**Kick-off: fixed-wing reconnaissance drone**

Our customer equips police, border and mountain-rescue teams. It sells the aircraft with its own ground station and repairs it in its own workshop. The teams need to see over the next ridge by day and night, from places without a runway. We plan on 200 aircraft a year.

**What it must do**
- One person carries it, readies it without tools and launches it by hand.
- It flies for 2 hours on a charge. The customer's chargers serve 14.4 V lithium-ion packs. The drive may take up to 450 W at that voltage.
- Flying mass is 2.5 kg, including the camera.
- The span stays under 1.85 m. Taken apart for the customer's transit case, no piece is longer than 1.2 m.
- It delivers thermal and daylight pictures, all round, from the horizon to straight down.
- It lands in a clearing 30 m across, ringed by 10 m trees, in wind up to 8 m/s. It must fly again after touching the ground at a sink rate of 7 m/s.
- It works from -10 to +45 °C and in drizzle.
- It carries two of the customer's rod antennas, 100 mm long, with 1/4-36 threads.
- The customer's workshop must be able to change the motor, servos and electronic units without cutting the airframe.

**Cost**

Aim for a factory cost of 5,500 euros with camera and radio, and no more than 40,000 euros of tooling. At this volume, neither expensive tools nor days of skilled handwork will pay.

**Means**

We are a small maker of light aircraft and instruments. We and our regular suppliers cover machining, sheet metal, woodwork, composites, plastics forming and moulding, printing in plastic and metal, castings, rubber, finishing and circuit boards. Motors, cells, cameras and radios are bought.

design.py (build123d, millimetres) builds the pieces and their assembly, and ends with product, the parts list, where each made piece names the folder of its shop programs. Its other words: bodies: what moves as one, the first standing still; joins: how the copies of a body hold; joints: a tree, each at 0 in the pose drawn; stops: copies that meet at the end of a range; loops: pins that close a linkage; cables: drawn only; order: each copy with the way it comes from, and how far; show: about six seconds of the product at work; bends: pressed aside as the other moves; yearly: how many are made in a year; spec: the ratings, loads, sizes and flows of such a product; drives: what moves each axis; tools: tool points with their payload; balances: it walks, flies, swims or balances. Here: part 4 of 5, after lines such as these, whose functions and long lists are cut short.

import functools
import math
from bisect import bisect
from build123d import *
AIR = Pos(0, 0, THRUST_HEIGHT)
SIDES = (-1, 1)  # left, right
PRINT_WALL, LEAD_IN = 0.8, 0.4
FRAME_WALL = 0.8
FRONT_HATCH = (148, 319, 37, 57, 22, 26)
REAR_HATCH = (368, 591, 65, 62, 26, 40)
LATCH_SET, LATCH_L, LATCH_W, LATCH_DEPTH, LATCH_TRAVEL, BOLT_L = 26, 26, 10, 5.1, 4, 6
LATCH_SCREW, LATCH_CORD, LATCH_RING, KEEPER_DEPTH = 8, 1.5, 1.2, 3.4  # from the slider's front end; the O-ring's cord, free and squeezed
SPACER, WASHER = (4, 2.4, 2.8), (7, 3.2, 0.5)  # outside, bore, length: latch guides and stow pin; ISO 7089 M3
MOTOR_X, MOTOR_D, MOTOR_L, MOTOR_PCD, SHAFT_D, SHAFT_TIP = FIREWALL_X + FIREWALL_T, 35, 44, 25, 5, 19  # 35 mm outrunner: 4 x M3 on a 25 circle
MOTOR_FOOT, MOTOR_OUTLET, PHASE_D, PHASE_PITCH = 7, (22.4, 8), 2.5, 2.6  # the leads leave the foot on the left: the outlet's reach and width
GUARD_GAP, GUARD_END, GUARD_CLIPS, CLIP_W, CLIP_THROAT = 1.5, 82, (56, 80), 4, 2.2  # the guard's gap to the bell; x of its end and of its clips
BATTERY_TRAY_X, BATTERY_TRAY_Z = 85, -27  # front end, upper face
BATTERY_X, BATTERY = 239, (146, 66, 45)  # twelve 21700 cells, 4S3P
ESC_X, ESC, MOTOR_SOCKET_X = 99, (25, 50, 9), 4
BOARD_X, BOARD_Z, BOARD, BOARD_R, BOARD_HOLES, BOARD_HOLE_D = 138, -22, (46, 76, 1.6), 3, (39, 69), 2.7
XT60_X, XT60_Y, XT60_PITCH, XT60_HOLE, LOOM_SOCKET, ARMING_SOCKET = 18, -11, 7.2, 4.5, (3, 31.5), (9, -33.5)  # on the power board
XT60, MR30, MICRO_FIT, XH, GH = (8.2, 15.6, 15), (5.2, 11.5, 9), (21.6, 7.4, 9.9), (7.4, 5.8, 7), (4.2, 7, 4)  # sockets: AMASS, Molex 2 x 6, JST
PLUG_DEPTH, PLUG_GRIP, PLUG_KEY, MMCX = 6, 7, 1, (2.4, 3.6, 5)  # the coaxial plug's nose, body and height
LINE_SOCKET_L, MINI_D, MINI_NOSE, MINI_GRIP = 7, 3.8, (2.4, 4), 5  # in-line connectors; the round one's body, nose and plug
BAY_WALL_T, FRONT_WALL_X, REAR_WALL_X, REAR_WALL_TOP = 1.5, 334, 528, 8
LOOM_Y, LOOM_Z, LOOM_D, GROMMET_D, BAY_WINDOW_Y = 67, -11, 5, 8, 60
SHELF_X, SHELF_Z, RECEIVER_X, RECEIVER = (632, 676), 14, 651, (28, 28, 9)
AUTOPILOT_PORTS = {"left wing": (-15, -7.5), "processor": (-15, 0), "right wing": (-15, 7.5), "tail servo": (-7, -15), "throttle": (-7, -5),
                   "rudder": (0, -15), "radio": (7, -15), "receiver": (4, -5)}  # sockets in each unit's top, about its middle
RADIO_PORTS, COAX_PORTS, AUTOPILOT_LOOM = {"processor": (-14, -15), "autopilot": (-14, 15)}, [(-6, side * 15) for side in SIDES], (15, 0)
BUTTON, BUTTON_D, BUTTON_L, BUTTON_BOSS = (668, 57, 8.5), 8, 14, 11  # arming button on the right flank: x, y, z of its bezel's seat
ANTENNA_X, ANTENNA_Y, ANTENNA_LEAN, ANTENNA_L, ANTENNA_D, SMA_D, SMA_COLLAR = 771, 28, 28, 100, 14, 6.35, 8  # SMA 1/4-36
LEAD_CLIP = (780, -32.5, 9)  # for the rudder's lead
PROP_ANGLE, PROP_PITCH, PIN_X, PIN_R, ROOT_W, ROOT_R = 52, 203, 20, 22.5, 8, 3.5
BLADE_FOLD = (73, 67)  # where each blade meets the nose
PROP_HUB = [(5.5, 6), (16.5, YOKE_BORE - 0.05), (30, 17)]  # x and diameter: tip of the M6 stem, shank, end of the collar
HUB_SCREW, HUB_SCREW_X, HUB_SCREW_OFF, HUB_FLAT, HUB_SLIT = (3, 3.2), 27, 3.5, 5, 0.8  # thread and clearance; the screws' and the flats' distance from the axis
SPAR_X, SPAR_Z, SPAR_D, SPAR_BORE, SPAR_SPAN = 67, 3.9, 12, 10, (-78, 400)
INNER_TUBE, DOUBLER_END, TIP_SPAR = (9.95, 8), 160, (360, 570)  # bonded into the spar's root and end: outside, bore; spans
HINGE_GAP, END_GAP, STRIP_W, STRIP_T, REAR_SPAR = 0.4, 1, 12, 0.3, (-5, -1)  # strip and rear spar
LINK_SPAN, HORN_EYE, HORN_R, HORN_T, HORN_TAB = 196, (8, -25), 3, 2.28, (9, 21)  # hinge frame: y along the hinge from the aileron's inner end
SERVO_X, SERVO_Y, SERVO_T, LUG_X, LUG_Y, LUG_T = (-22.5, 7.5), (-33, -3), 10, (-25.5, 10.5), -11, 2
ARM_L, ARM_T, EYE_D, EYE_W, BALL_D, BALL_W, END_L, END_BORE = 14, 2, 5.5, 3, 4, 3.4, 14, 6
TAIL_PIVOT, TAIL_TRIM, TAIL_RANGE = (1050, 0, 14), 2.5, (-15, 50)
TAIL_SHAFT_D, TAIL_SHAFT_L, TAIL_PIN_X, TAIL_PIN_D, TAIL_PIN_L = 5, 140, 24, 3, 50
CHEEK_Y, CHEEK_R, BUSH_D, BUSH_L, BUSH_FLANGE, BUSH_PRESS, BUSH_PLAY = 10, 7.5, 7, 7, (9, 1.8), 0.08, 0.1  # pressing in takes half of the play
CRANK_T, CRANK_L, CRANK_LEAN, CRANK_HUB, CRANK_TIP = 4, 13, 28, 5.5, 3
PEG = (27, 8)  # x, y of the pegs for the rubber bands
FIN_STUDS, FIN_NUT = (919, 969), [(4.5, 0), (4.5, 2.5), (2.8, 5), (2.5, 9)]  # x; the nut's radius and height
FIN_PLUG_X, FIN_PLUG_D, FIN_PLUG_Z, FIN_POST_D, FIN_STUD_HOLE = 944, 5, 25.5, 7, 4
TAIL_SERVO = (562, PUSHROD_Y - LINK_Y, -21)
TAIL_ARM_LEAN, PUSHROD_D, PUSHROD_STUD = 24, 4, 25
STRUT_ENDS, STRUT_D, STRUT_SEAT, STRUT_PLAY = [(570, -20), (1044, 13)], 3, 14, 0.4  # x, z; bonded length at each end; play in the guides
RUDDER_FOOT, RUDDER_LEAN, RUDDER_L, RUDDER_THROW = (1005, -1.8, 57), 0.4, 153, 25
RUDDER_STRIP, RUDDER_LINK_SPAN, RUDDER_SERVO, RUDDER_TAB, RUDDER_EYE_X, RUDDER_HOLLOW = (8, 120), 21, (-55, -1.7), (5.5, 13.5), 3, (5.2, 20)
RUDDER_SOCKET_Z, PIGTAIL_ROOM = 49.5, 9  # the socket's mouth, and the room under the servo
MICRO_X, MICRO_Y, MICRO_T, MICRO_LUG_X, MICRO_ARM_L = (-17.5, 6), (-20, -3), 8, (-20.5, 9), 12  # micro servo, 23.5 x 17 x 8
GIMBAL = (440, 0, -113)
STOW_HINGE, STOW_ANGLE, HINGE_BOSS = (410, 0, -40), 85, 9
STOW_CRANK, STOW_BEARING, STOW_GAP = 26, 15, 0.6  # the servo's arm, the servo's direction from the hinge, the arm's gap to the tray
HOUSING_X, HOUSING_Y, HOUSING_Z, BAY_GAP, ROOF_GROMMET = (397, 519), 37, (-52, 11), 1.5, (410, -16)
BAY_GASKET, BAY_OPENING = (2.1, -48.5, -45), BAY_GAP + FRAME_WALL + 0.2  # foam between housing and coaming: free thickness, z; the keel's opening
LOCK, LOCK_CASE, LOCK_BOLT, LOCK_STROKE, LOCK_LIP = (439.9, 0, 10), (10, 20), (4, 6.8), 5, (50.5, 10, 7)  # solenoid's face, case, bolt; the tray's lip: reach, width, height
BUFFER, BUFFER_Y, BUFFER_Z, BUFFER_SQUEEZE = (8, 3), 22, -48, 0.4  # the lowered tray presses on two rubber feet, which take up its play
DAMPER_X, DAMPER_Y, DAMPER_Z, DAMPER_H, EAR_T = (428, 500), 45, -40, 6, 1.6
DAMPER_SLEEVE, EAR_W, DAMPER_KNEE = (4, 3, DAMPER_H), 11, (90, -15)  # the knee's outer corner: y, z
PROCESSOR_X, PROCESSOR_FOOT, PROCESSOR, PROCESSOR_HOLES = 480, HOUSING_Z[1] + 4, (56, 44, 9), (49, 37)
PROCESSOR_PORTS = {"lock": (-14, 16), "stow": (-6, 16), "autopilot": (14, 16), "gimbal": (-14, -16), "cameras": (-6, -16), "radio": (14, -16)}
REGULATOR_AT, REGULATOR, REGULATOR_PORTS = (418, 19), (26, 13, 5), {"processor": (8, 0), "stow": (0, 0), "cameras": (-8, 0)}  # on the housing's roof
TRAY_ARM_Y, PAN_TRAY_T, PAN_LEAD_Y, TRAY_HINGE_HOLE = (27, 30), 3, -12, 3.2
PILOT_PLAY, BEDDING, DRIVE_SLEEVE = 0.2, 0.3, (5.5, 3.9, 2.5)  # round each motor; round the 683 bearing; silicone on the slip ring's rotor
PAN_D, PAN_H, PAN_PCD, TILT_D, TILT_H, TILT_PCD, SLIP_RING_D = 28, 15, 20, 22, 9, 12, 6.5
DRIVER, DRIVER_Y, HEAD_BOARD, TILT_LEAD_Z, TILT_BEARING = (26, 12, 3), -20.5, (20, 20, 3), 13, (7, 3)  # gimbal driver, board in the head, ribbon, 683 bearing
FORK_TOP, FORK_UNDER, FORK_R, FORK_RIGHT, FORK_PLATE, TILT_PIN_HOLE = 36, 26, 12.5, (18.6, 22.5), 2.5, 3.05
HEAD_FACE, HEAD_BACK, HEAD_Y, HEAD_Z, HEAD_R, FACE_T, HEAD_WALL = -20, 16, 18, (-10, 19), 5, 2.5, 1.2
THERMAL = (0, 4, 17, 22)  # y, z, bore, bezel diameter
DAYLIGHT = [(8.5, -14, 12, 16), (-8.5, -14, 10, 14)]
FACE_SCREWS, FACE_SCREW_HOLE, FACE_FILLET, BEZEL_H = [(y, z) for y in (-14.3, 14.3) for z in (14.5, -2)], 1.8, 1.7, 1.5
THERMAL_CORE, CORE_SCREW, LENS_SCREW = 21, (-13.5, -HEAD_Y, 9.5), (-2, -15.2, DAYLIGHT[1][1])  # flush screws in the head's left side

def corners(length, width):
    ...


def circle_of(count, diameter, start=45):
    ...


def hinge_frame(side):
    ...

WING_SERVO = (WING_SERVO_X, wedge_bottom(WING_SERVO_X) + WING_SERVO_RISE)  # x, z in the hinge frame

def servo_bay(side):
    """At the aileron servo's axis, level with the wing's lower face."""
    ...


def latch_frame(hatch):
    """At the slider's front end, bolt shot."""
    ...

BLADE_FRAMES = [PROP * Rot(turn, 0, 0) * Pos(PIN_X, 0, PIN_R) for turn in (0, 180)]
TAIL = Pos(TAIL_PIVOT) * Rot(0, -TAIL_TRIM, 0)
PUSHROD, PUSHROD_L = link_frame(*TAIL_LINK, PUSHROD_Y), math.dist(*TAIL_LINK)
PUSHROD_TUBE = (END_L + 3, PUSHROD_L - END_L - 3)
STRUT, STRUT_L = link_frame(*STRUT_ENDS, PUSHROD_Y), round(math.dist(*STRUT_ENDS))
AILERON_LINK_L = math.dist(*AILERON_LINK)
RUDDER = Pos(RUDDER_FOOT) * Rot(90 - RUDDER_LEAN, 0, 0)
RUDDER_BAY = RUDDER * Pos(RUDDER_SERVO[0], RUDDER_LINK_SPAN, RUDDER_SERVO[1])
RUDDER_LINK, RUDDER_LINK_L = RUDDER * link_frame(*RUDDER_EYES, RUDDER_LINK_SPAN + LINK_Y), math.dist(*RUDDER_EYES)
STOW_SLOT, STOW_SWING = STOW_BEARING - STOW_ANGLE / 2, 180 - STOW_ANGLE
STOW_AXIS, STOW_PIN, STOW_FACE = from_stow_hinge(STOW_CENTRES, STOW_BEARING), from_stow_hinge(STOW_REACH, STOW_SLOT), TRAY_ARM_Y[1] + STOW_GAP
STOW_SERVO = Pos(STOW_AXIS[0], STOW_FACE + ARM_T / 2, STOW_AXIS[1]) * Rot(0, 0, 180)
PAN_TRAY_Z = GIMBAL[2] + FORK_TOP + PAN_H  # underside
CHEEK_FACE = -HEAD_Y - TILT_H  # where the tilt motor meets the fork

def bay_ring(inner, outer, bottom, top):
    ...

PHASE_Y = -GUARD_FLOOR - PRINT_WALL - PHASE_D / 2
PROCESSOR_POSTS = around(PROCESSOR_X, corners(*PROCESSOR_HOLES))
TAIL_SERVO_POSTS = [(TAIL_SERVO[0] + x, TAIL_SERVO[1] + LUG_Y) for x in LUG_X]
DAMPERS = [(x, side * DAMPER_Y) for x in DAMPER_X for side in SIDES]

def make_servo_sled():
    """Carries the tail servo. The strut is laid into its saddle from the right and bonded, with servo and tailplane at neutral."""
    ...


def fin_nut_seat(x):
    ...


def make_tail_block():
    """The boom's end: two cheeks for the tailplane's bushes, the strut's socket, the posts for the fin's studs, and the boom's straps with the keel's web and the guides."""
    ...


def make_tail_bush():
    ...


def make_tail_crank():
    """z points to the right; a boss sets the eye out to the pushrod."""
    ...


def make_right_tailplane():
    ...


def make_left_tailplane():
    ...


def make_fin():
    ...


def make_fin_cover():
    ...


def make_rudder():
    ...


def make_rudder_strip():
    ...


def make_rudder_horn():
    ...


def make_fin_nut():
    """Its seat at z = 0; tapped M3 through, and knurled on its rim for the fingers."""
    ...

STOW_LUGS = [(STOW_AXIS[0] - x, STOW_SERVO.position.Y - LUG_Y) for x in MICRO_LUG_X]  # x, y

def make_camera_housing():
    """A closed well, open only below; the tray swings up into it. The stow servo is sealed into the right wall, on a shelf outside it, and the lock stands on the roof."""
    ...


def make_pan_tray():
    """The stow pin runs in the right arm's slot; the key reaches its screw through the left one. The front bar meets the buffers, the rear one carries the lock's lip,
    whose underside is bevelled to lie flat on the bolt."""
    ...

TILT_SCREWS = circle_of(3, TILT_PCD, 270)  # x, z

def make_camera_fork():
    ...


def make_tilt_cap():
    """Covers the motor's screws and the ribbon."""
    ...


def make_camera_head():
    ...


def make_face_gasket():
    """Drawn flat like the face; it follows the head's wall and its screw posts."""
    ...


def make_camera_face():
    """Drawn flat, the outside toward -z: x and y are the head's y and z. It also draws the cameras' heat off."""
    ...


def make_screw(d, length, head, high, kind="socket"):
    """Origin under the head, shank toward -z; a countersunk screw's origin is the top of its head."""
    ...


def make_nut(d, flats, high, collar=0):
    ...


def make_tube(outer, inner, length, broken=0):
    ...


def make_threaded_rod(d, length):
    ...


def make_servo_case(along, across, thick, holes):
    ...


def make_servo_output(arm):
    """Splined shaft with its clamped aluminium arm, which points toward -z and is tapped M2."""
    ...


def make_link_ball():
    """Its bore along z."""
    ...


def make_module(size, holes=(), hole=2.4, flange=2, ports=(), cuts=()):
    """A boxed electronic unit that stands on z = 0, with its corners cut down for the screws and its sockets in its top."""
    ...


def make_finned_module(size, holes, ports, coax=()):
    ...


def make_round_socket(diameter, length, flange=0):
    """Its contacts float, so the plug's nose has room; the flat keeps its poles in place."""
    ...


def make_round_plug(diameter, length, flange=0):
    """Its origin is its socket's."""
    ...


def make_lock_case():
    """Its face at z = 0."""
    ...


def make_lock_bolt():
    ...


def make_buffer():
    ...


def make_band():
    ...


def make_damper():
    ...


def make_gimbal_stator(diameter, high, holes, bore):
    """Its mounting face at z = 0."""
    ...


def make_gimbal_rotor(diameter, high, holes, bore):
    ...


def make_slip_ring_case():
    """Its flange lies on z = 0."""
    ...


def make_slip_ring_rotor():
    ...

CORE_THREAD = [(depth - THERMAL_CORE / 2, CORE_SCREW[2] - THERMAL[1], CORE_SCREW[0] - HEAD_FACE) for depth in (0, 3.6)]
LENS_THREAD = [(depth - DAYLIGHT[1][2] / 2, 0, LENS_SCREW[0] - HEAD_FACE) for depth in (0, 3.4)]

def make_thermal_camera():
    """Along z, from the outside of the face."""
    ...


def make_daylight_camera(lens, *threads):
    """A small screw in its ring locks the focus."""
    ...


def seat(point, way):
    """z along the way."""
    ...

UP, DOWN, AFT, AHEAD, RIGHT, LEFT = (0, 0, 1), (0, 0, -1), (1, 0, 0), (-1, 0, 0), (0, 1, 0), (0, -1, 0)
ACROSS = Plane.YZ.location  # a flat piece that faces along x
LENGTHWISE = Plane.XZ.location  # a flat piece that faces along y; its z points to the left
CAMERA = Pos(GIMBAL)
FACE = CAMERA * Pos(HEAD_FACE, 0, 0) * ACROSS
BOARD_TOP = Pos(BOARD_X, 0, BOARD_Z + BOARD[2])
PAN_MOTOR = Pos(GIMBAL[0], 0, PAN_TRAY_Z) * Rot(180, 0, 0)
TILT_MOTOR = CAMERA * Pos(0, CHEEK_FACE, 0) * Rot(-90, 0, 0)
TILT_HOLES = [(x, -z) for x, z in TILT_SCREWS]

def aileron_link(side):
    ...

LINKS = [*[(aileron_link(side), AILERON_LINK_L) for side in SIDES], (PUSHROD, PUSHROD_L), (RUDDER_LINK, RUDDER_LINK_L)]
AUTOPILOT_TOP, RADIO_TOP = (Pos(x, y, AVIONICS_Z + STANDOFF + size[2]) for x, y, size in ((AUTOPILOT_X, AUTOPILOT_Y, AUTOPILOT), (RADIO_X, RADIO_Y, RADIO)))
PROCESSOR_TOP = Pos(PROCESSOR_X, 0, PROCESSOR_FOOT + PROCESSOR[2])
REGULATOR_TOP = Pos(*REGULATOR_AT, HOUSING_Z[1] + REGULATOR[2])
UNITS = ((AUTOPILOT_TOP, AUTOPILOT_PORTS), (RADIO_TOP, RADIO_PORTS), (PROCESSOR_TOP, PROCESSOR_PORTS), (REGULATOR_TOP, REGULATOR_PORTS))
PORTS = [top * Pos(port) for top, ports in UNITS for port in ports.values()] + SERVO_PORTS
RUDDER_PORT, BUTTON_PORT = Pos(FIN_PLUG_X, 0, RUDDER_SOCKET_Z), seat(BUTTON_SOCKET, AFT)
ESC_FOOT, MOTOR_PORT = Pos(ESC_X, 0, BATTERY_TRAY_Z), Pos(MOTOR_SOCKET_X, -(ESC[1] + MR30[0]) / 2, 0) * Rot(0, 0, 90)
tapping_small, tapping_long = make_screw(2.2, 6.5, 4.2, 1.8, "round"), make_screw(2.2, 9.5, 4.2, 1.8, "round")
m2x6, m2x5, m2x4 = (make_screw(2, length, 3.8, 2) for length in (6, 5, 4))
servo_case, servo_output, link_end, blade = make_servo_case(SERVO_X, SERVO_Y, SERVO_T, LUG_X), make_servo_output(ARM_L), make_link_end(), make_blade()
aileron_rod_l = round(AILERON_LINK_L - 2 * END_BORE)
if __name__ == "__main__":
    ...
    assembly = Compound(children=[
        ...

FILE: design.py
        *[AIR * hinge_frame(side) * Pos(WING_SERVO[0], side * LINK_SPAN, WING_SERVO[1]) * Rot(0, 0, 90 - side * 90) * servo_output for side in SIDES],  # Servo output
        AIR * Pos(TAIL_SERVO) * Rot(0, 180 + TAIL_ARM_LEAN, 0) * servo_output,  # Servo output-3
        *[AIR * servo_bay(side) * seat((x, 0, -LUG_T / 2), DOWN) * tapping_small for side in SIDES for x in LUG_X],  # Servo screw
        *[AIR * Pos(x, y, TAIL_SERVO[2] + LUG_T / 2) * tapping_small for x, y in TAIL_SERVO_POSTS],  # Servo screw
        *[AIR * Pos(x, y, STOW_AXIS[1] + LUG_T / 2) * tapping_small for x, y in STOW_LUGS],  # Servo screw
        *[AIR * frame * Pos(x, 0, 0) * Rot(0, 0, turn) * link_end for frame, length in LINKS for x, turn in ((0, 0), (length, 180))],  # Link end
        *[AIR * frame * seat((x, side * BALL_W / 2, 0), (0, side, 0)) * m2x6 for (frame, length), side in zip(LINKS, (-1, 1, 1, 1)) for x in (0, length)],  # Link screw
        *[AIR * frame * seat((x, 0, 0), RIGHT) * make_link_ball() for frame, length in LINKS for x in (0, length)],  # Link ball
        *[AIR * frame * seat((x, 0, 0), toward) * make_nut(2, 4, 1.6) for frame, length in LINKS for x, toward in ((END_L, AFT), (length - END_L, AHEAD))],  # Link nut
        *[AIR * aileron_link(side) * seat((END_BORE, 0, 0), AHEAD) * make_threaded_rod(2, aileron_rod_l) for side in SIDES],  # Aileron rod

        AIR * make_tail_block(),  # Tail block-1
        *[AIR * TAIL * seat((0, side * CHEEK_Y, 0), (0, side, 0)) * make_tail_bush() for side in SIDES],  # Tail bush
        AIR * TAIL * Pos(0, -CRANK_T / 2, 0) * Rot(-90, 0, 0) * make_tail_crank(),  # Tail crank-1
        AIR * TAIL * seat((0, -TAIL_SHAFT_L / 2, 0), RIGHT) * make_tube(TAIL_SHAFT_D, 3, TAIL_SHAFT_L, LEAD_IN),  # Tail shaft-1
        AIR * TAIL * seat((TAIL_PIN_X, -TAIL_PIN_L / 2, 0), RIGHT) * make_tube(TAIL_PIN_D, 0, TAIL_PIN_L, LEAD_IN),  # Tail pin-1
        AIR * TAIL * make_left_tailplane(),  # Left tailplane-1
        AIR * TAIL * make_right_tailplane(),  # Right tailplane-1
        *[AIR * TAIL * Pos(PEG[0], 0, up * 5.3) * make_band() for up in SIDES],  # Rubber band
        AIR * PUSHROD * seat((PUSHROD_TUBE[0], 0, 0), AFT) * make_tube(PUSHROD_D, 2.05, PUSHROD_TUBE[1] - PUSHROD_TUBE[0]),  # Pushrod-1
        AIR * PUSHROD * seat((END_BORE, 0, 0), AHEAD) * make_threaded_rod(2, PUSHROD_STUD),  # Front pushrod stud-1
        AIR * PUSHROD * seat((PUSHROD_L - END_BORE, 0, 0), AFT) * make_threaded_rod(2, PUSHROD_STUD),  # Rear pushrod stud-1
        AIR * STRUT * seat((0, 0, 0), AFT) * make_tube(STRUT_D, 2, STRUT_L),  # Tail strut-1
        AIR * make_servo_sled(),  # Servo sled-1
        AIR * make_fin(),  # Fin-1
        AIR * make_fin_cover(),  # Fin cover-1
        AIR * make_rudder(),  # Rudder-1
        AIR * RUDDER * Pos(0, RUDDER_STRIP[1] / 2 + 5, -STRIP_T / 2) * make_rudder_strip(),  # Rudder strip-1
        AIR * RUDDER * Pos(0, RUDDER_LINK_SPAN + ARM_T / 2, 0) * LENGTHWISE * make_rudder_horn(),  # Rudder horn-1
        AIR * RUDDER_LINK * seat((END_BORE, 0, 0), AHEAD) * make_threaded_rod(2, RUDDER_LINK_L - 2 * END_BORE),  # Rudder rod-1
        AIR * RUDDER_BAY * make_servo_case(MICRO_X, MICRO_Y, MICRO_T, MICRO_LUG_X),  # Rudder servo case-1
        AIR * RUDDER_BAY * make_servo_output(MICRO_ARM_L),  # Rudder servo output-1
        AIR * Pos(FIN_PLUG_X, 0, FIN_PLUG_Z) * make_round_socket(FIN_PLUG_D, 6, 1),  # Fin socket-1
        AIR * Pos(FIN_PLUG_X, 0, FIN_PLUG_Z) * make_round_plug(FIN_PLUG_D, 8),  # Fin plug-1
        AIR * Pos(FIN_STUDS[0], 0, 46) * make_threaded_rod(3, 62),  # Front fin stud-1
        AIR * Pos(FIN_STUDS[1], 0, 46) * make_threaded_rod(3, 57),  # Rear fin stud-1
        *[AIR * seat((x, 0, fin_nut_seat(x)), DOWN) * make_fin_nut() for x in FIN_STUDS],  # Fin nut

        AIR * make_camera_housing(),  # Camera housing-1
        AIR * bay_ring(0, *BAY_GASKET),  # Bay gasket-1
        AIR * Pos(LOCK) * make_lock_case(),  # Lock solenoid-1
        AIR * Pos(LOCK) * make_lock_bolt(),  # Lock bolt-1
        *[AIR * seat((HOUSING_X[0] + FRAME_WALL, side * BUFFER_Y, BUFFER_Z), AHEAD) * make_buffer() for side in SIDES],  # Tray buffer
        *[AIR * Pos(x, y, DAMPER_Z) * make_damper() for x, y in DAMPERS],  # Damper
        *[AIR * Pos(x, y, DAMPER_Z) * make_tube(*DAMPER_SLEEVE) for x, y in DAMPERS],  # Damper sleeve
        *[AIR * Pos(x, y, DAMPER_Z + DAMPER_H) * make_tube(*WASHER) for x, y in DAMPERS],  # Damper washer
        *[AIR * Pos(x, y, DAMPER_Z + DAMPER_H + WASHER[2]) * make_screw(2.9, 13, 5.5, 2.4, "round") for x, y in DAMPERS],  # Damper screw
        AIR * Pos(PROCESSOR_X, 0, PROCESSOR_FOOT) * make_finned_module(PROCESSOR, corners(*PROCESSOR_HOLES), PROCESSOR_PORTS),  # Video processor-1
        *[AIR * Pos(x, y, PROCESSOR_FOOT + 2) * tapping_small for x, y in PROCESSOR_POSTS],  # Processor screw
        AIR * Pos(*REGULATOR_AT, HOUSING_Z[1]) * make_module(REGULATOR, ports=REGULATOR_PORTS.values()),  # Camera regulator-1
        AIR * make_pan_tray(),  # Pan tray-1
        *[AIR * Pos(STOW_HINGE) * seat((0, side * (TRAY_ARM_Y[0] + 0.3), 0), (0, side, 0)) * make_tube(3, 0, 10, 0.3) for side in SIDES],  # Hinge pin
        AIR * STOW_SERVO * make_servo_case(MICRO_X, MICRO_Y, MICRO_T, MICRO_LUG_X),  # Stow servo case-1
        AIR * STOW_SERVO * Rot(0, STOW_SLOT, 0) * make_servo_output(STOW_CRANK),  # Stow servo output-1
        AIR * seat((STOW_PIN[0], STOW_FACE, STOW_PIN[1]), LEFT) * make_tube(*SPACER),  # Stow pin-1
        AIR * seat((STOW_PIN[0], STOW_FACE - SPACER[2], STOW_PIN[1]), LEFT) * m2x5,  # Stow screw-1
        AIR * Pos(GIMBAL[0], DRIVER_Y, PAN_TRAY_Z + PAN_TRAY_T) * make_module(DRIVER),  # Gimbal driver-1
        AIR * PAN_MOTOR * make_gimbal_stator(PAN_D, PAN_H, circle_of(4, PAN_PCD), 7),  # Pan stator-1
        AIR * PAN_MOTOR * make_gimbal_rotor(PAN_D, PAN_H, circle_of(4, PAN_PCD), 7),  # Pan rotor-1
        *[AIR * Pos(GIMBAL[0] + x, y, PAN_TRAY_Z + PAN_TRAY_T) * m2x5 for x, y in circle_of(4, PAN_PCD)],  # Pan screw
        *[AIR * CAMERA * seat((x, y, FORK_TOP - FORK_PLATE), DOWN) * m2x5 for x, y in circle_of(4, PAN_PCD)],  # Pan screw
        AIR * Pos(GIMBAL[0], 0, PAN_TRAY_Z + PAN_TRAY_T) * make_slip_ring_case(),  # Slip ring case-1
        AIR * Pos(GIMBAL[0], 0, PAN_TRAY_Z + PAN_TRAY_T) * make_slip_ring_rotor(),  # Slip ring rotor-1
        AIR * CAMERA * Pos(0, 0, FORK_TOP - FORK_PLATE) * make_tube(*DRIVE_SLEEVE),  # Slip ring sleeve-1
        AIR * CAMERA * make_camera_fork(),  # Camera fork-1
        AIR * CAMERA * make_tilt_cap(),  # Tilt cap-1
        AIR * TILT_MOTOR * make_gimbal_stator(TILT_D, TILT_H, TILT_HOLES, 4),  # Tilt stator-1
        AIR * TILT_MOTOR * make_gimbal_rotor(TILT_D, TILT_H, TILT_HOLES, 4),  # Tilt rotor-1
        *[AIR * CAMERA * seat((x, CHEEK_FACE - FORK_PLATE, z), LEFT) * m2x5 for x, z in TILT_SCREWS],  # Tilt stator screw
        *[AIR * CAMERA * seat((x, 2 - HEAD_Y, z), RIGHT) * m2x4 for x, z in TILT_SCREWS],  # Tilt rotor screw
        AIR * CAMERA * seat((0, FORK_RIGHT[1], 0), LEFT) * make_tube(TILT_BEARING[0], 4.5, TILT_BEARING[1]),  # Tilt bearing outer ring-1
        AIR * CAMERA * seat((0, FORK_RIGHT[1], 0), LEFT) * make_tube(4.3, 3, TILT_BEARING[1]),  # Tilt bearing inner ring-1
        AIR * CAMERA * seat((0, FORK_RIGHT[1] + 2, 0), LEFT) * make_tube(3, 0, 10, 0.3),  # Tilt pin-1
        AIR * CAMERA * make_camera_head(),  # Camera head-1
        AIR * FACE * make_camera_face(),  # Camera face-1
        AIR * FACE * Pos(0, 0, FACE_T) * make_face_gasket(),  # Face gasket-1
        *[AIR * FACE * seat((y, z, 0), DOWN) * make_screw(1.6, 7, 3, 1.2, "round") for y, z in FACE_SCREWS],  # Face screw
        AIR * FACE * Pos(THERMAL[:2]) * make_thermal_camera(),  # Thermal camera-1
        AIR * FACE * Pos(DAYLIGHT[0][:2]) * make_daylight_camera(DAYLIGHT[0]),  # Zoom camera-1
        AIR * FACE * Pos(DAYLIGHT[1][:2]) * make_daylight_camera(DAYLIGHT[1], LENS_THREAD),  # Wide camera-1
        AIR * CAMERA * seat(CORE_SCREW, LEFT) * make_screw(2, 10, 4.5, 1.24, "countersunk"),  # Core screw-1
        AIR * CAMERA * seat(LENS_SCREW, LEFT) * make_screw(2, 4, 4.5, 1.24, "countersunk"),  # Lens screw-1
        AIR * CAMERA * Pos(HEAD_BACK - HEAD_WALL - HEAD_BOARD[2], 0, THERMAL[1]) * ACROSS * make_module(HEAD_BOARD),  # Head board-1
    ])


# ---------------------------------------------------------------- the product
LEVEL = Location()
GREY, BLACK, WHITE, NYLON = "#b6babe paint", "#1b1b1d plastic", "#e6e4e4 plastic", "#d8d4c8 plastic"
ANODISED = "#1d1d20 anodised"
NAMES = {-1: "left", 1: "right"}


def at(point, frame=LEVEL):
    return [round(v, 2) for v in (AIR * frame * Pos(point)).position]


def way(direction, frame=LEVEL):
    return [round(v, 5) for v in ((frame * Pos(direction)).position - frame.position).normalized()]


def copies(name, *numbers):
    return [f"{name}-{n}" for n in numbers or (1,)]


def made(material, finish, *names, **more):
    return {name: {"folder": name.lower().replace(" ", "_"), "material": material, "finish": finish, **more} for name in names}


def unit(name, grams, finish=BLACK, **more):
    return {"bought": name, "grams": grams, "finish": finish, **more}


def thread(d, pitch, start, end, male=False):
    return {"male": male, "d": d, "pitch": pitch, "from": list(start), "to": list(end)}


def tapped(d, pitch, holes, start, end):
    return [thread(d, pitch, (x, y, start), (x, y, end)) for x, y in holes]


def put(names, direction=None, travel=30, frame=LEVEL, **more):
    names = [names] if isinstance(names, str) else names
    return {"put": names, **({"from": way(direction, frame), "travel": travel} if direction else {}), **more}


def group(name, *steps):
    return {"group": name, "steps": list(steps)}


def hinge(name, on, moves, point, axis, frame=LEVEL, **more):
    return {"name": name, "type": "hinge", "on": on, "moves": moves, "at": at(point, frame), "axis": way(axis, frame), **more}


def bonded(piece, *others, how="glue"):
    return [[piece, other, how] for other in others]


def link_pin(n):
    return [f"Link screw-{n}", f"Link ball-{n}"]


def link_ends(*numbers):
    return copies("Link end", *numbers) + copies("Link nut", *numbers)


def link_steps(first, frame):
    """A lock nut and a ball link onto each end of a rod."""
    return [step for n, end in ((first, AHEAD), (first + 1, AFT)) for step in (put(f"Link nut-{n}", end, 15, frame), put([f"Link end-{n}", f"Link ball-{n}"], end, 15, frame))]


def lead(d, finish, *points, body="frame", frame=LEVEL):
    """Points are (place, direction), or (place, direction, body, frame) where the lead has crossed a joint."""
    return {"d": d, "finish": finish, "through": [[b, at(p, f), way(w, f)] for p, w, b, f in ((*point, body, frame)[:4] for point in points)]}


def flat_lead(d, finishes, *points, **more):
    """Cores side by side along one way."""
    through = lead(d, None, *points, **more)["through"]
    last = Vector(through[0][2])
    across, cores = last.cross(Vector(UP if abs(last.Z) < 0.9 else AFT)).normalized(), [[] for _ in finishes]
    for carrier, place, direction in through:
        bend = last.cross(Vector(direction))
        if bend.length > 0.01:
            across = across.rotate(Axis((0, 0, 0), bend), last.get_angle(Vector(direction)))
        last = Vector(direction)
        for k, core in enumerate(cores):
            core.append([carrier, [round(v, 2) for v in Vector(place) + across * d * (k - (len(cores) - 1) / 2)], direction])
    return [{"d": d, "finish": finish, "through": core} for finish, core in zip(finishes, cores)]


MOTOR = "waterproof outrunner motor 35 x 44 mm, 480 rpm/V, 14.4 V 450 W, with two notches in its shaft"  # 30 A, 5,500 rpm and 24 N of thrust at full throttle
SERVO = "digital wing servo 30 x 30 x 10 mm, metal gears, 7.4 V 0.75 N m, with arm"
RUDDER_UNIT, STOW_UNIT = (f"digital micro servo 23.5 x 17 x 8 mm, metal gears, two ball bearings, 7.4 V 0.28 N m, with {arm} mm arm" for arm in (MICRO_ARM_L, STOW_CRANK))
PAN_UNIT, TILT_UNIT = (f"splash-proof hollow-shaft brushless gimbal motor {d} mm with magnetic encoder, 14.4 V 4 W" for d in (PAN_D, TILT_D))
BALL_LINK = "ball link M2, nylon with a 4 mm brass ball"
SLIP_RING = "capsule slip ring 6.5 mm, 12 ways, 1 A"
ADAPTER = "split propeller hub for two M3 clamp screws, 5 mm shaft to 8 mm and M6, aluminium"
SOLENOID = "sealed tubular pull solenoid 10 x 20 mm, 14.4 V 4 W, 5 mm stroke, with its return spring"
CARBON, GASKET = "#202124 plastic", "#26272a rubber"
RIBS, NOSE_STRIP_NAMES = [f"Rib {letter}" for letter in "ABCDEFG"], [f"{side} {place} nose strip" for side in ("Left", "Right") for place in ("inner", "outer")]
SHELLS = ("Left shell-1", "Right shell-1")
plug_names = (f"Signal plug-{n}" for n in range(1, len(PORTS) + 1))
AUTOPILOT_PLUGS, RADIO_PLUGS, PROCESSOR_PLUGS, REGULATOR_PLUGS = ([next(plug_names) for _ in ports] for _, ports in UNITS)
SERVO_PLUGS = list(plug_names)

pieces = {
    **made("ABS", GREY, "Left shell", "Right shell", "Left upper skin", "Left lower skin", "Right upper skin", "Right lower skin"),
    **made("ASA", "#a3a6aa plastic", "Servo cover"),
    **made("PA12", GREY, "Front hatch", "Rear hatch", "Left root rib", "Right root rib", "Tail block", "Left tailplane", "Right tailplane", "Fin", "Fin cover", "Rudder"),
    **made("PA12", NYLON, "Front hatch frame", "Rear hatch frame", "Nose ring", "Battery tray", "Avionics tray", "Receiver shelf", "Antenna frame",
           "Left root frame", "Right root frame", "Camera frame", "Servo frame", "Servo sled", "Lead guard", *NOSE_STRIP_NAMES),
    **made("PA12", BLACK, "Hatch latch", "Spinner", "Camera housing", "Pan tray", "Camera fork", "Tilt cap", "Camera head"),
    **made("foam", WHITE, "Front cushion", "Rear cushion", "Belly fairing"),  # expanded polypropylene
    **made("rubber EPDM", "#2b2c2e rubber", "Left grip patch", "Right grip patch", "Face gasket"),
    **made("plywood", "birch", "Front bay wall", "Rear bay wall", *RIBS),
    **made("cedar", "cedar", "Rear spar"),
    **made("cedar", GREY, "Left aileron", "Right aileron"),
    **made("fabric", "#8d8f92 fabric", "Hinge strip", "Rudder strip", flexible=True),  # aramid tape
    **made("phenolic laminate", "#6b5a34 plastic", "Firewall"),
    **made("acetal (POM)", "#77787b plastic", "Wing catch"),
    **made("acetal (POM)", WHITE, "Tail bush"),
    **made("acetal (POM)", BLACK, "Fin nut"),
    **made("aluminium 5052-H32", "aluminium", "Hatch tongue"),
    **made("aluminium 5052-H32", ANODISED, "Aileron horn", "Rudder horn"),
    **made("aluminium 7075-T6", "#5b5c55 anodised", "Joiner sleeve"),
    **made("aluminium 6061-T6", ANODISED, "Tail crank", "Camera face"),
    **made("aluminium 6061-T6", "#c9cacc anodised", "Propeller yoke"),
    **made("FR4", "green", "Power board"),
    "Motor stator": unit(MOTOR, 78, "#3a3c40 paint", threads=tapped(3, 0.5, circle_of(4, MOTOR_PCD), 0, 5)),
    "Motor rotor": unit(MOTOR, 57, "aluminium"),
    "Blade": unit("folding propeller blade 16 x 8 inch, carbon composite, 8 mm root", 12, "#232325 plastic"),
    "Propeller hub": unit(ADAPTER, 3.3, ANODISED, threads=[
        thread(6, 1, (0, 0, PROP_HUB[1][0]), (0, 0, PROP_HUB[0][0]), True),
        *[thread(3, 0.5, (-side * HUB_SLIT / 2, side * HUB_SCREW_OFF, HUB_SCREW_X), (-side * HUB_FLAT, side * HUB_SCREW_OFF, HUB_SCREW_X)) for side in SIDES]]),
    "Blade pin": unit("button head screw M3 x 18 with a plain shank of 11.5", 1.2, "zinc steel", threads=[thread(3, 0.5, (0, 0, -11.5), (0, 0, -18), True)]),
    "Motor controller": unit("waterproof brushless motor controller 14.4 V 40 A with brake, current limit and MR30 socket", 29),
    "Motor plug": unit("MR30 plug, 3 poles, 30 A", 1, "yellow plastic"),
    "Battery": unit("lithium-ion battery pack 4S3P 21700, 14.4 V 215 Wh, with protection and thermistor", 840, "#24457c plastic"),
    "Battery strap": unit("hook-and-loop strap 16 x 220 mm", 2.2, "black fabric", material="fabric"),
    "Power socket": unit("XT60 board socket 60 A", 3, "yellow plastic"),
    "Power plug": unit("XT60 plug 60 A", 3, "yellow plastic"),
    "Loom socket": unit("Micro-Fit header, 12 ways, 5 A", 2),
    "Loom plug": unit("Micro-Fit plug, 12 ways, 5 A", 2),
    "Arming socket": unit("JST XH header, 2 ways, 3 A", 0.2, WHITE),
    "Arming plug": unit("JST XH plug, 2 ways, 3 A", 0.2, WHITE),
    "Signal plug": unit("latching wire-to-board plug, 4 ways, 3 A", 0.2, WHITE),
    "Servo socket": unit("latching wire-to-wire socket, 4 ways, 3 A", 0.3, WHITE),
    "Mini socket": unit("keyed in-line socket 3.8 mm with detent, 3 poles, 1 A", 0.2),
    "Mini plug": unit("keyed in-line plug 3.8 mm with detent, 3 poles, 1 A", 0.2),
    "Coaxial plug": unit("MMCX plug", 0.4, "brass"),
    "Autopilot": unit("autopilot 5 V 2 W with two inertial sensors, barometer and PWM outputs on two 5 A rails, 30.5 mm holes", 18),
    "Radio": unit("encrypted video and control radio 14.4 V 5 W with heat sink, two antenna ports", 32, "aluminium"),
    "Satellite receiver": unit("satellite receiver with patch antenna and compass 5 V 0.3 W", 12, "#b98a64 plastic"),
    "Arming button": unit("sealed latching push button 8 mm, 24 V 0.2 A", 2, "#55575b plastic"),
    "Antenna socket": unit("SMA bulkhead socket on a coaxial lead", 2.5, "brass", threads=[thread(SMA_D, 0.706, (0, 0, 2), (0, 0, 9), True)]),
    "Antenna": unit("rod antenna 100 mm, SMA", 11, threads=[thread(SMA_D, 0.706, (0, 0, 2), (0, 0, 9.5))]),
    "Spar": unit(f"carbon tube 12 x 10 x {SPAR_SPAN[1] - SPAR_SPAN[0]}", 25.6, CARBON),
    "Spar doubler": unit(f"carbon tube 10 x 8 x {DOUBLER_END - SPAR_SPAN[0]}", 10.4, CARBON),
    "Tip spar": unit(f"carbon tube 10 x 8 x {TIP_SPAR[1] - TIP_SPAR[0]}", 9.2, CARBON),

    "Tail shaft": unit("carbon tube 5 x 3 x 140", 2.7, CARBON),
    "Wing pin": unit("carbon rod 4 x 24", 0.5, CARBON),
    "Tail pin": unit("carbon rod 3 x 50", 0.6, CARBON),
    "Pushrod": unit(f"carbon tube 4 x 2 x {PUSHROD_TUBE[1] - PUSHROD_TUBE[0]:.0f}", 6.6, CARBON),
    "Tail strut": unit(f"carbon tube 3 x 2 x {STRUT_L}", 2.9, CARBON),
    "Wing socket": unit("keyed blind-mate socket 8 mm with floating contacts, 3 poles, 3 A", 1),
    "Wing plug": unit("keyed blind-mate plug 8 mm, 3 poles, 3 A", 1),
    "Servo case": unit(SERVO, 21),
    "Servo output": unit(SERVO, 2, ANODISED, threads=[thread(2, 0.4, (0, ARM_T / 2, -ARM_L), (0, -ARM_T / 2, -ARM_L))]),
    "Rudder servo case": unit(RUDDER_UNIT, 8),
    "Rudder servo output": unit(RUDDER_UNIT, 1, ANODISED, threads=[thread(2, 0.4, (0, ARM_T / 2, -MICRO_ARM_L), (0, -ARM_T / 2, -MICRO_ARM_L))]),
    "Stow servo case": unit(STOW_UNIT, 8),
    "Stow servo output": unit(STOW_UNIT, 1.3, ANODISED, threads=[thread(2, 0.4, (0, ARM_T / 2, -STOW_CRANK), (0, -ARM_T / 2, -STOW_CRANK))]),
    "Fin socket": unit("keyed blind-mate socket 5 mm with floating contacts, 3 poles, 1 A", 0.3),
    "Fin plug": unit("keyed blind-mate plug 5 mm, 3 poles, 1 A", 0.3),
    "Link ball": unit(BALL_LINK, 0.15, "brass"),
    "Link end": unit(BALL_LINK, 0.2, threads=[thread(2, 0.4, (END_L, 0, 0), (END_BORE - 2, 0, 0))]),
    **{name: unit("brass spacer sleeve 4 x 2.4 x 2.8", 0.2, "brass") for name in ("Latch guide", "Stow pin")},
    "Damper sleeve": unit("brass spacer sleeve 4 x 3 x 6", 0.3, "brass"),
    "Grommet": unit("split rubber grommet for an 8 mm hole in 1.5 mm sheet, 5.2 mm bore", 0.25, "black rubber", material="rubber"),
    **{name: unit("self-adhesive closed-cell foam strip 2.7 x 1.5", grams, GASKET, material="foam") for name, grams in (("Front hatch gasket", 0.3), ("Rear hatch gasket", 0.4))},
    "Bay gasket": unit("self-adhesive closed-cell foam strip 3.5 x 2.1", 0.4, GASKET, material="foam"),
    "Slip ring sleeve": unit("silicone tube 5.5 x 3.9 x 2.5", 0.05, "#3f74b5 rubber", material="silicone"),
    "Lock solenoid": unit(SOLENOID, 8, "zinc steel"),
    "Lock bolt": unit(SOLENOID, 2.5, "stainless steel"),
    "Rubber band": unit("rubber band, 8 mm bore, 1.8 x 1.8", 0.1, "#d9cb4a rubber", material="rubber"),  # drawn as it sits, stretched by half
    "Damper": unit("silicone vibration grommet for a 6 mm hole, 4 mm bore", 0.3, "#3f74b5 rubber", material="silicone"),
    "Video processor": unit("eight-core video processor module 14.4 V 5 W with heat sink, a PWM output and a switched output", 24, "aluminium"),
    "Camera regulator": unit("dual step-down regulator, 10 to 25 V in, 7.4 V 2 A and 5 V 1.5 A out, signal passed through", 3, "green plastic"),
    "Gimbal driver": unit("coated two-axis brushless gimbal driver 14.4 V 1 A", 2, "green plastic"),
    "Head board": unit("camera interface module with inertial sensor 5 V", 2, "green plastic"),
    "Pan stator": unit(PAN_UNIT, 14, threads=tapped(2, 0.4, circle_of(4, PAN_PCD), 0, 3)),
    "Pan rotor": unit(PAN_UNIT, 11, threads=tapped(2, 0.4, circle_of(4, PAN_PCD), PAN_H, PAN_H - 3)),
    "Tilt stator": unit(TILT_UNIT, 7, threads=tapped(2, 0.4, TILT_HOLES, 0, 3)),
    "Tilt rotor": unit(TILT_UNIT, 6, threads=tapped(2, 0.4, TILT_HOLES, TILT_H, TILT_H - 3)),
    "Slip ring case": unit(SLIP_RING, 1.5),
    "Slip ring rotor": unit(SLIP_RING, 0.5),
    "Thermal camera": unit("thermal camera core 640 x 480 with sealed lens, 1 W", 16, "#4c6f8c glass", threads=[thread(2, 0.4, *CORE_THREAD)]),
    "Zoom camera": unit("daylight camera module 3840 x 2160, sealed narrow lens", 5, "#2d2a3a plastic"),
    "Wide camera": unit("daylight camera module 3840 x 2160, sealed wide lens", 4, "#303230 plastic", threads=[thread(2, 0.4, *LENS_THREAD)]),
    "Face screw": unit("thread-forming screw for plastics 1.6 x 7", 0.1, "stainless steel", threads=[thread(1.6, -0.6, (0, 0, 0), (0, 0, -7), True)]),
    **{name: {"bought": size} for size, names in {
        "TAPPING 2.2x6.5": ("Board screw", "Radio screw", "Servo screw", "Processor screw"), "TAPPING 2.2x9.5": ("Catch screw", "Latch screw"),
        "TAPPING 2.9x9.5": ("Autopilot screw",), "TAPPING 2.9x13": ("Damper screw",), "ISO7089 M3": ("Latch washer", "Damper washer"), f"ORING {SPACER[0]}x{LATCH_CORD}": ("Latch ring",),
        "ISO7380 M3x6": ("Motor screw",), "ISO10511 M3": ("Blade nut",), "ISO4032 M2": ("Link nut",), f"FOOT {BUFFER[0]}x{BUFFER[1]}": ("Tray buffer",),
        "ISO4762 M2x5": ("Pan screw", "Tilt stator screw", "Stow screw"), "ISO4762 M2x4": ("Tilt rotor screw",),
        "ISO2338 3x10": ("Hinge pin", "Tilt pin"), "BEARING 683": ("Tilt bearing outer ring", "Tilt bearing inner ring"),
        f"ROD M2x{PUSHROD_STUD}": ("Front pushrod stud", "Rear pushrod stud"),
        "ROD M3x62": ("Front fin stud",), "ROD M3x57": ("Rear fin stud",)}.items() for name in names},
    **{name: {"bought": size, "finish": "stainless steel"} for name, size in (("Core screw", "ISO10642 M2x10"), ("Lens screw", "ISO10642 M2x4"))},
    **{name: {"bought": size, "finish": "blackened steel"} for name, size in (
        ("Hub screw", "ISO4762 M3x10"), ("Propeller nut", "ISO7040 M6"), ("Propeller washer", "ISO7089 M6"), ("Spinner screw", "ISO4762 M2x8"),
        ("Tongue screw", "ISO10642 M2x6"), ("Link screw", "ISO4762 M2x6"), ("Aileron rod", f"ROD M2x{round(AILERON_LINK_L - 2 * END_BORE)}"),
        ("Rudder rod", f"ROD M2x{round(RUDDER_LINK_L - 2 * END_BORE)}"))},
}

bodies = {
    "frame": ["Left shell-1"],
    "propeller": ["Motor rotor-1", "Propeller hub-1", *copies("Hub screw", 1, 2), "Propeller yoke-1", "Propeller washer-1", "Propeller nut-1", "Spinner-1",
                  *copies("Spinner screw", 1, 2), *copies("Blade pin", 1, 2), *copies("Blade nut", 1, 2)],
    "upper blade": ["Blade-1"], "lower blade": ["Blade-2"], "front latch": ["Hatch latch-1"], "rear latch": ["Hatch latch-2"],
    "tailplane": ["Tail crank-1", "Tail shaft-1", "Tail pin-1", "Left tailplane-1", "Right tailplane-1", *link_pin(6), *copies("Rubber band", 1, 2)],
    "pushrod": ["Pushrod-1", "Front pushrod stud-1", "Rear pushrod stud-1", *link_ends(5, 6)],
    "tail servo arm": ["Servo output-3", *link_pin(5)],
    "rudder": ["Rudder-1", "Rudder horn-1", *link_pin(8)], "rudder link": ["Rudder rod-1", *link_ends(7, 8)], "rudder servo arm": ["Rudder servo output-1", *link_pin(7)],
    "stow servo arm": ["Stow servo output-1", "Stow pin-1", "Stow screw-1"], "lock bolt": ["Lock bolt-1"],
    "camera tray": ["Pan tray-1", "Gimbal driver-1", "Pan stator-1", "Slip ring case-1", *copies("Pan screw", 1, 2, 3, 4)],
    "camera fork": ["Camera fork-1", "Tilt cap-1", "Pan rotor-1", "Slip ring rotor-1", "Slip ring sleeve-1", "Tilt stator-1", "Tilt bearing outer ring-1", *copies("Pan screw", 5, 6, 7, 8), *copies("Tilt stator screw", 1, 2, 3)],
    "camera head": ["Camera head-1", "Camera face-1", "Face gasket-1", "Tilt rotor-1", "Tilt pin-1", "Tilt bearing inner ring-1", "Thermal camera-1", "Zoom camera-1", "Wide camera-1", "Head board-1",
                    *copies("Tilt rotor screw", 1, 2, 3), *copies("Face screw", 1, 2, 3, 4), "Core screw-1", "Lens screw-1"],
}

# Every screw in a metal thread is set with medium thread locker; propeller, blade pins and rods have lock nuts.
# The wing's skins lie on ribs, strips and rear spar in an elastic adhesive, and only the root rib is bonded to the spar.
# The tilt pin and its bearing are set in a weak retaining compound, and draw out by the pin's end.
joins = [
    ["Left shell-1", "Right shell-1", "glue"],
    *[join for shell in SHELLS for join in bonded(shell, "Nose ring-1", "Battery tray-1", "Front bay wall-1", "Rear bay wall-1", "Avionics tray-1", "Receiver shelf-1", "Antenna frame-1",
                                                  "Camera frame-1", "Front hatch frame-1", "Rear hatch frame-1", "Tail block-1", "Front cushion-1", "Rear cushion-1", "Belly fairing-1")],
    ["Nose ring-1", "Firewall-1", "glue"], *bonded("Battery tray-1", "Front bay wall-1", "Motor controller-1"), *bonded("Avionics tray-1", "Rear bay wall-1", "Tail block-1", "Mini socket-1"),
    ["Motor stator-1", "Lead guard-1", "glue"], *bonded("Tail strut-1", "Tail block-1", "Servo sled-1"),
    *bonded("Receiver shelf-1", "Satellite receiver-1", "Arming button-1"), *bonded("Antenna frame-1", *copies("Antenna socket", 1, 2)),
    *bonded("Power board-1", "Power socket-1", "Power socket-2", "Loom socket-1", "Arming socket-1", how="solder"),
    # Plugged in by hand and held by their contacts or latches
    *[[plug, socket, "press"] for plug, socket in (("Power plug-1", "Power socket-1"), ("Power plug-2", "Power socket-2"), ("Loom plug-1", "Loom socket-1"), ("Arming plug-1", "Arming socket-1"))],
    *bonded("Autopilot-1", "Loom plug-2", *AUTOPILOT_PLUGS, how="press"), *bonded("Radio-1", *RADIO_PLUGS, *copies("Coaxial plug", 1, 2), how="press"),
    *bonded("Video processor-1", *PROCESSOR_PLUGS, how="press"), *bonded("Camera regulator-1", *REGULATOR_PLUGS, how="press"), ["Motor controller-1", "Motor plug-1", "press"],
    *[[socket, plug, "press"] for n in (1, 2) for socket, plug in ((f"Mini socket-{n}", f"Mini plug-{n}"), (f"Servo socket-{n}", SERVO_PLUGS[n - 1]))],
    ["Propeller hub-1", "Motor rotor-1", "clamp"], ["Front hatch frame-1", "Front hatch gasket-1", "glue"], ["Rear hatch frame-1", "Rear hatch gasket-1", "glue"],
    *bonded("Battery strap-1", "Battery-1", "Battery tray-1", how="tie"),
    *bonded("Tail block-1", *copies("Tail bush", 1, 2), how="press"), *bonded("Tail crank-1", "Tail shaft-1", "Tail pin-1"),
    *[join for band in copies("Rubber band", 1, 2) for join in bonded(band, "Left tailplane-1", "Right tailplane-1", how="tie")],  # hooked over the pegs
    *bonded("Pushrod-1", "Front pushrod stud-1", "Rear pushrod stud-1"), *bonded("Fin-1", "Front fin stud-1", "Rear fin stud-1", "Fin cover-1", "Fin plug-1", "Mini socket-2", "Rudder strip-1", "Rudder servo case-1"),
    *bonded("Rudder-1", "Rudder strip-1", "Rudder horn-1"), ["Tail block-1", "Fin socket-1", "glue"],
    *bonded("Camera housing-1", *copies("Hinge pin", 1, 2), "Lock solenoid-1", "Camera regulator-1", "Bay gasket-1", *copies("Tray buffer", 1, 2)), *bonded("Pan tray-1", "Gimbal driver-1", "Slip ring case-1"),
    *bonded("Slip ring sleeve-1", "Camera fork-1", "Slip ring rotor-1", how="press"), *bonded("Camera fork-1", "Tilt cap-1", "Tilt bearing outer ring-1"), *bonded("Camera head-1", "Head board-1", "Tilt pin-1", "Face gasket-1"),
    ["Tilt pin-1", "Tilt bearing inner ring-1", "press"], *bonded("Camera face-1", "Thermal camera-1", "Zoom camera-1", "Wide camera-1"),
]

joints = [
    hinge("propeller", "frame", "propeller", (PIN_X, 0, 0), AHEAD),
    *[hinge(name, "propeller", name, (0, 0, 0), RIGHT, frame, range=[0, fold], holds_by="load")  # spin opens them, the air folds them
      for name, frame, fold in zip(("upper blade", "lower blade"), BLADE_FRAMES, BLADE_FOLD)],
    hinge("tailplane", "frame", "tailplane", TAIL_PIVOT, LEFT, range=list(TAIL_RANGE)),
    hinge("pushrod", "tailplane", "pushrod", (PUSHROD_L, 0, 0), RIGHT, PUSHROD),
    hinge("tail servo", "frame", "tail servo arm", TAIL_SERVO, RIGHT),
    hinge("rudder", "frame", "rudder", (0, RUDDER_LINK_SPAN, 0), RIGHT, RUDDER, range=[-RUDDER_THROW, RUDDER_THROW], flexes="Rudder strip-1"),
    hinge("rudder link", "rudder", "rudder link", (RUDDER_LINK_L, 0, 0), RIGHT, RUDDER_LINK),
    hinge("rudder servo", "frame", "rudder servo arm", (0, 0, 0), RIGHT, RUDDER_BAY),
    hinge("camera stow", "frame", "stow servo arm", (0, 0, 0), RIGHT, STOW_SERVO * Rot(0, 0, 180), range=[0, STOW_SWING], after={"camera lock": LOCK_STROKE}),  # swings the tray through STOW_ANGLE
    {"name": "camera lock", "type": "slide", "on": "frame", "moves": "lock bolt", "at": at(LOCK), "axis": list(UP), "range": [0, LOCK_STROKE]},
    hinge("camera tray", "frame", "camera tray", STOW_HINGE, LEFT),
    hinge("camera pan", "camera tray", "camera fork", (GIMBAL[0], 0, PAN_TRAY_Z - PAN_H / 2), UP),
    hinge("camera tilt", "camera fork", "camera head", GIMBAL, RIGHT, range=[-90, 10]),
    *[{"name": name, "type": "slide", "on": "frame", "moves": name, "at": at((LATCH_SCREW, 0, -LATCH_DEPTH), latch_frame(hatch)), "axis": way(AHEAD, latch_frame(hatch)),
       "range": [0, LATCH_TRAVEL], "holds_by": [f"Latch ring-{n}", f"Hatch latch-{n}"]} for n, name, hatch in ((1, "front latch", FRONT_HATCH), (2, "rear latch", REAR_HATCH))],
]
loops = [{"between": ["pushrod", "tail servo arm"], "at": at((0, 0, 0), PUSHROD), "axis": list(RIGHT)},
         {"between": ["rudder link", "rudder servo arm"], "at": at((0, 0, 0), RUDDER_LINK), "axis": way(RIGHT, RUDDER)},
         {"between": ["camera tray", "stow servo arm"], "type": "slot", "at": at((STOW_PIN[0], sum(TRAY_ARM_Y) / 2, STOW_PIN[1])), "axis": list(RIGHT), "along": way(AFT, Rot(0, -STOW_SLOT, 0))}]
stops = [*[{"joint": name, "at": 0, "between": [f"Blade-{n}", "Propeller yoke-1"]} for n, name in ((1, "upper blade"), (2, "lower blade"))],
         *[{"joint": name, "at": end, "between": [f"Hatch latch-{n}", f"Latch guide-{n}"]} for n, name in ((1, "front latch"), (2, "rear latch")) for end in (0, LATCH_TRAVEL)],
         *[{"joint": "camera lock", "at": end, "between": ["Lock bolt-1", "Lock solenoid-1"]} for end in (0, LOCK_STROKE)]]
bends = [[buffer, "Pan tray-1"] for buffer in copies("Tray buffer", 1, 2)]
drives = [
    {"joint": "propeller", "by": ["Motor stator-1", "Motor rotor-1"], "rated": 0.4, "peak": 0.57, "speed": 33000},
    {"joint": "tailplane", "by": ["Servo case-3", "Servo output-3"], "rated": 0.35, "peak": 0.66, "speed": 500},
    {"joint": "rudder", "by": ["Rudder servo case-1", "Rudder servo output-1"], "rated": 0.16, "peak": 0.3, "speed": 440},
    {"joint": "camera stow", "by": ["Stow servo case-1", "Stow servo output-1"], "rated": 0.14, "peak": 0.28, "speed": 120},
    {"joint": "camera lock", "by": ["Lock solenoid-1", "Lock bolt-1"], "rated": 0.6, "peak": 1.2, "speed": 100},
    {"joint": "camera pan", "by": ["Pan stator-1", "Pan rotor-1"], "rated": 0.03, "peak": 0.05, "speed": 180},
    {"joint": "camera tilt", "by": ["Tilt stator-1", "Tilt rotor-1"], "rated": 0.02, "peak": 0.03, "speed": 180},
]

# Supply: the battery gives 14.4 V (12 to 16.8), 36 A at most, through an XT60 to the power board and its shunt. From there, each rail but the motor's behind a fuse of its own:
#   14.4 V, 30 A through the arming switch's transistors and a second XT60 to the motor controller, and by an MR30 on three phase leads to the motor;
#     the controller limits the motor to 30 A at any voltage for 15 s, and to 21 A after that;
#   7.4 V, 5 A (4 A fuse at its inlet) by the loom, the autopilot's first servo rail, the wing plugs and a socket in each bay to the aileron servos, which stall at 3.6 A together;
#   7.4 V, 5 A (4 A fuse at its inlet) by the loom and the second servo rail to the tail servo and, through the fin plug and a mini plug, the rudder servo: 2.5 A together;
#   5 V, 1 A (1 A fuse) by the loom to the autopilot and the satellite receiver;
#   14.4 V, 0.4 A (1 A fuse) by the loom and the autopilot to the radio;
#   14.4 V, 1.8 A (3 A fuse) by the loom and the autopilot to the video processor, which works the lock and feeds the gimbal driver and the camera regulator.
# The camera regulator makes two rails of that, and passes the processor's pulses on to the servo:
#   7.4 V, 2 A to the stow servo, which stalls at 0.7 A;
#   5 V, 1.5 A, on two ways of the slip ring for each pole, to the head board and the cameras, which draw 0.7 A.
# The gimbal driver works the pan motor directly and the tilt motor through the slip ring; each lead has three phases and three cores for the encoder.
# The throttle has its own lead from the autopilot to the controller. The arming button, by a mini plug and its own lead to the power board, cuts the motor's supply; the servos keep theirs.
# If the link is lost, the autopilot flies home under power.
RED, WIRE, COAX, RIBBON = "red rubber", "black rubber", "#b08050 plastic", 3 * ["#c07a28 plastic"]
BOARD_FACE_Z, BATTERY_TOP, ESC_TOP = BOARD_Z + BOARD[2], BATTERY_TRAY_Z + BATTERY[2], BATTERY_TRAY_Z + ESC[2]
PLUG_TOP = BOARD_FACE_Z + XT60[2] + PLUG_GRIP
TRAY_TOP, BOARD_FACE = PAN_TRAY_Z + PAN_TRAY_T, HEAD_BACK - HEAD_WALL - HEAD_BOARD[2]
SERVO_CORES = ("#5a3a22 rubber", RED, "orange rubber")  # minus, plus, signal
GIMBAL_CORES = (WIRE, WIRE, WIRE, *SERVO_CORES)  # phases and encoder
POLES = ((XT60_Y + XT60_PITCH / 2, RED), (XT60_Y - XT60_PITCH / 2, WIRE))


def plug_end(top, place, high=GH[2]):
    return tuple((top * Pos(*place, high)).position)


def on_autopilot(port):
    return plug_end(AUTOPILOT_TOP, AUTOPILOT_PORTS[port])


def on_radio(port):
    return plug_end(RADIO_TOP, RADIO_PORTS[port])


def on_processor(port):
    return plug_end(PROCESSOR_TOP, PROCESSOR_PORTS[port])


def on_regulator(port):
    return plug_end(REGULATOR_TOP, REGULATOR_PORTS[port])


def along_left_wall(rise):
    """Forward through both bay walls' grommets."""
    return [((REAR_WALL_X + 4, -LOOM_Y, LOOM_Z + rise), AHEAD), ((FRONT_WALL_X - 4, -LOOM_Y, LOOM_Z + rise), AHEAD), ((230, -54, 2 * rise - 6), (-1, 0.15, 0))]


def through_roof(dx, dy=0):
    x, y = ROOF_GROMMET
    return [((x + dx, y + dy, HOUSING_Z[1] + rise), DOWN) for rise in (3, -5)]


def to_slip_ring(dy):
    return [*through_roof(-0.8, dy), ((408, dy - 16, -32), DOWN), ((420, dy - 12, TRAY_TOP + 8), AFT, "camera tray", LEVEL), ((GIMBAL[0] - 1.5, dy, TRAY_TOP + 1.2), DOWN, "camera tray", LEVEL)]


cables = [
    *[lead(3.2, colour, ((180, y, BATTERY_TOP), UP), ((168, y, 30), AHEAD), ((BOARD_X + XT60_X, y, 17), DOWN), ((BOARD_X + XT60_X, y, PLUG_TOP), DOWN)) for y, colour in POLES],
    *[lead(3.2, colour, ((BOARD_X - XT60_X, y, PLUG_TOP), UP), ((109, y + 3.5, 13), (-1, 0.3, 0)), ((98, y + 7, PLUG_TOP), DOWN), ((98, y + 7, ESC_TOP), DOWN)) for y, colour in POLES],
    *[lead(PHASE_D, WIRE, *[((x, PHASE_Y, k * PHASE_PITCH), AFT) for x in (MOTOR_X + MOTOR_FOOT, GUARD_END)], ((91, -24, k * PHASE_PITCH), (1, -0.4, 0)),
           (plug_end(ESC_FOOT * MOTOR_PORT, (0, -3.2 * k), MR30[2] + PLUG_GRIP), DOWN)) for k in (-1, 0, 1)],
    lead(1.5, WIRE, (on_autopilot("throttle"), UP), ((541, 10, 9), LEFT), ((546, -50, -6), LEFT), *along_left_wall(1), ((126, -33, -2), (-1, 0.5, 0)), ((107, -20, ESC_TOP), DOWN)),
    lead(1.5, WIRE, ((BUTTON[0], BUTTON[1] - BUTTON_L, BUTTON[2]), LEFT), ((660, -20, 9), (-0.4, -1, 0)), ((632, -44, -8), (-1, -0.3, -0.5)), ((0, 0, MINI_GRIP), DOWN, "frame", BUTTON_PORT)),
    lead(1.5, WIRE, ((0, 0, -LINE_SOCKET_L), DOWN, "frame", BUTTON_PORT), *along_left_wall(-1), ((160, -40, 0), (-1, 0.4, 0)), (plug_end(BOARD_TOP, ARMING_SOCKET, XH[2] + GH[2]), DOWN)),
    lead(LOOM_D, WIRE, (plug_end(BOARD_TOP, LOOM_SOCKET, MICRO_FIT[2] + PLUG_GRIP), UP), ((160, 40, 15), (1, 0.4, 0)), ((230, 54, 0), (1, 0.15, -0.2)), ((FRONT_WALL_X - 4, LOOM_Y, LOOM_Z), AFT),
         ((REAR_WALL_X + 4, LOOM_Y, LOOM_Z), AFT), ((554, 64, 0), (1, -0.4, 1)), ((566, 49, 12), (0.1, -1, 0)), (plug_end(AUTOPILOT_TOP, AUTOPILOT_LOOM, PLUG_GRIP), DOWN)),
    *flat_lead(0.9, SERVO_CORES, (on_autopilot("tail servo"), UP), ((545, 4, 0), LEFT), ((545, -22, TAIL_SERVO[2] + SERVO_T / 2), DOWN)),
    *flat_lead(0.7, SERVO_CORES, (on_autopilot("rudder"), UP), ((551, 2, 4), LEFT), ((575, -50, -2), AFT), ((690, -40, 0), AFT), (LEAD_CLIP, AFT),
         ((880, -15, 9), AFT), ((928, -8, 13), AFT), ((FIN_PLUG_X, -4.5, 13), RIGHT), ((FIN_PLUG_X, 0, FIN_PLUG_Z - 7), UP)),
    *flat_lead(0.7, SERVO_CORES, ((FIN_PLUG_X, 0, FIN_PLUG_Z + 8), UP), ((FIN_PLUG_X, 0, RUDDER_SOCKET_Z - LINE_SOCKET_L), UP)),
    *flat_lead(0.7, SERVO_CORES, ((0, 0, MINI_GRIP), UP, "frame", RUDDER_PORT), ((-8.5, MICRO_Y[0] - 1, 0), AHEAD), ((MICRO_X[0], MICRO_Y[0] - 1, 0), AHEAD),
               ((MICRO_X[0] - 2.7, MICRO_Y[0] + 1.7, 0), RIGHT), ((MICRO_X[0], MICRO_Y[0] + 4.4, 0), AFT), frame=RUDDER_BAY),
    lead(2, WIRE, (on_autopilot("receiver"), UP), ((580, 14, 19), (1, -0.4, 0)), ((RECEIVER_X - RECEIVER[0] / 2, 0, SHELF_Z + 5), AFT)),
    lead(2.5, WIRE, (on_autopilot("radio"), UP), ((574, 6, 7), (1, -0.7, 0)), (on_radio("autopilot"), DOWN)),
    lead(3, WIRE, (on_autopilot("processor"), UP), ((533, 32, 18), (-0.3, -0.1, 1)), ((510, 23, 39), (-1, -0.4, 0)), (on_processor("autopilot"), DOWN)),
    lead(2, WIRE, (on_processor("radio"), UP), ((508, -19, 37), (1, -0.2, 0)), ((572, -32, 16), (1, -0.2, -0.7)), (on_radio("processor"), DOWN)),
    *flat_lead(0.7, (WIRE, RED, SERVO_CORES[2]), (on_processor("stow"), UP), ((462, 21, 35), (-1, 0.3, 0)), ((440, 21, 31), (-1, 0, -0.2)), (on_regulator("processor"), DOWN)),
    *flat_lead(0.7, SERVO_CORES, (on_regulator("stow"), UP), ((430, 32, 28), (1, 0.7, 0)), ((456, 48, 10), DOWN), ((STOW_AXIS[0] + 11, 48, STOW_AXIS[1] + MICRO_T / 2), DOWN)),
    *flat_lead(0.8, (WIRE, RED), (on_processor("lock"), UP), ((452, 8, 38), (-1, -0.5, 0)), ((LOCK[0], 0, LOCK[2] + LOCK_CASE[1]), DOWN)),
    *flat_lead(0.8, (WIRE, RED, "white rubber", "blue rubber"), (on_processor("gimbal"), UP), ((440, ROOF_GROMMET[1], 35.2), AHEAD), *through_roof(0.8), ((408, DRIVER_Y, -32), DOWN),
         ((420, DRIVER_Y, TRAY_TOP + 2), AFT, "camera tray", LEVEL), ((GIMBAL[0] - DRIVER[0] / 2, DRIVER_Y, TRAY_TOP + 2), AFT, "camera tray", LEVEL)),
    lead(0.8, COAX, (on_processor("cameras"), UP), ((440, ROOF_GROMMET[1], 36.8), AHEAD), *to_slip_ring(-0.8)),
    *flat_lead(0.8, (WIRE, RED), (on_regulator("cameras"), UP), ((409, 2, 28), LEFT), *to_slip_ring(0.4)),
    *flat_lead(0.5, GIMBAL_CORES, ((GIMBAL[0] - 2, DRIVER_Y, TRAY_TOP + DRIVER[2]), UP), ((GIMBAL[0] - 1, PAN_LEAD_Y - 4, TRAY_TOP + 8), RIGHT), ((GIMBAL[0], PAN_LEAD_Y, TRAY_TOP), DOWN),
               ((GIMBAL[0], PAN_LEAD_Y, PAN_TRAY_Z), DOWN), body="camera tray"),
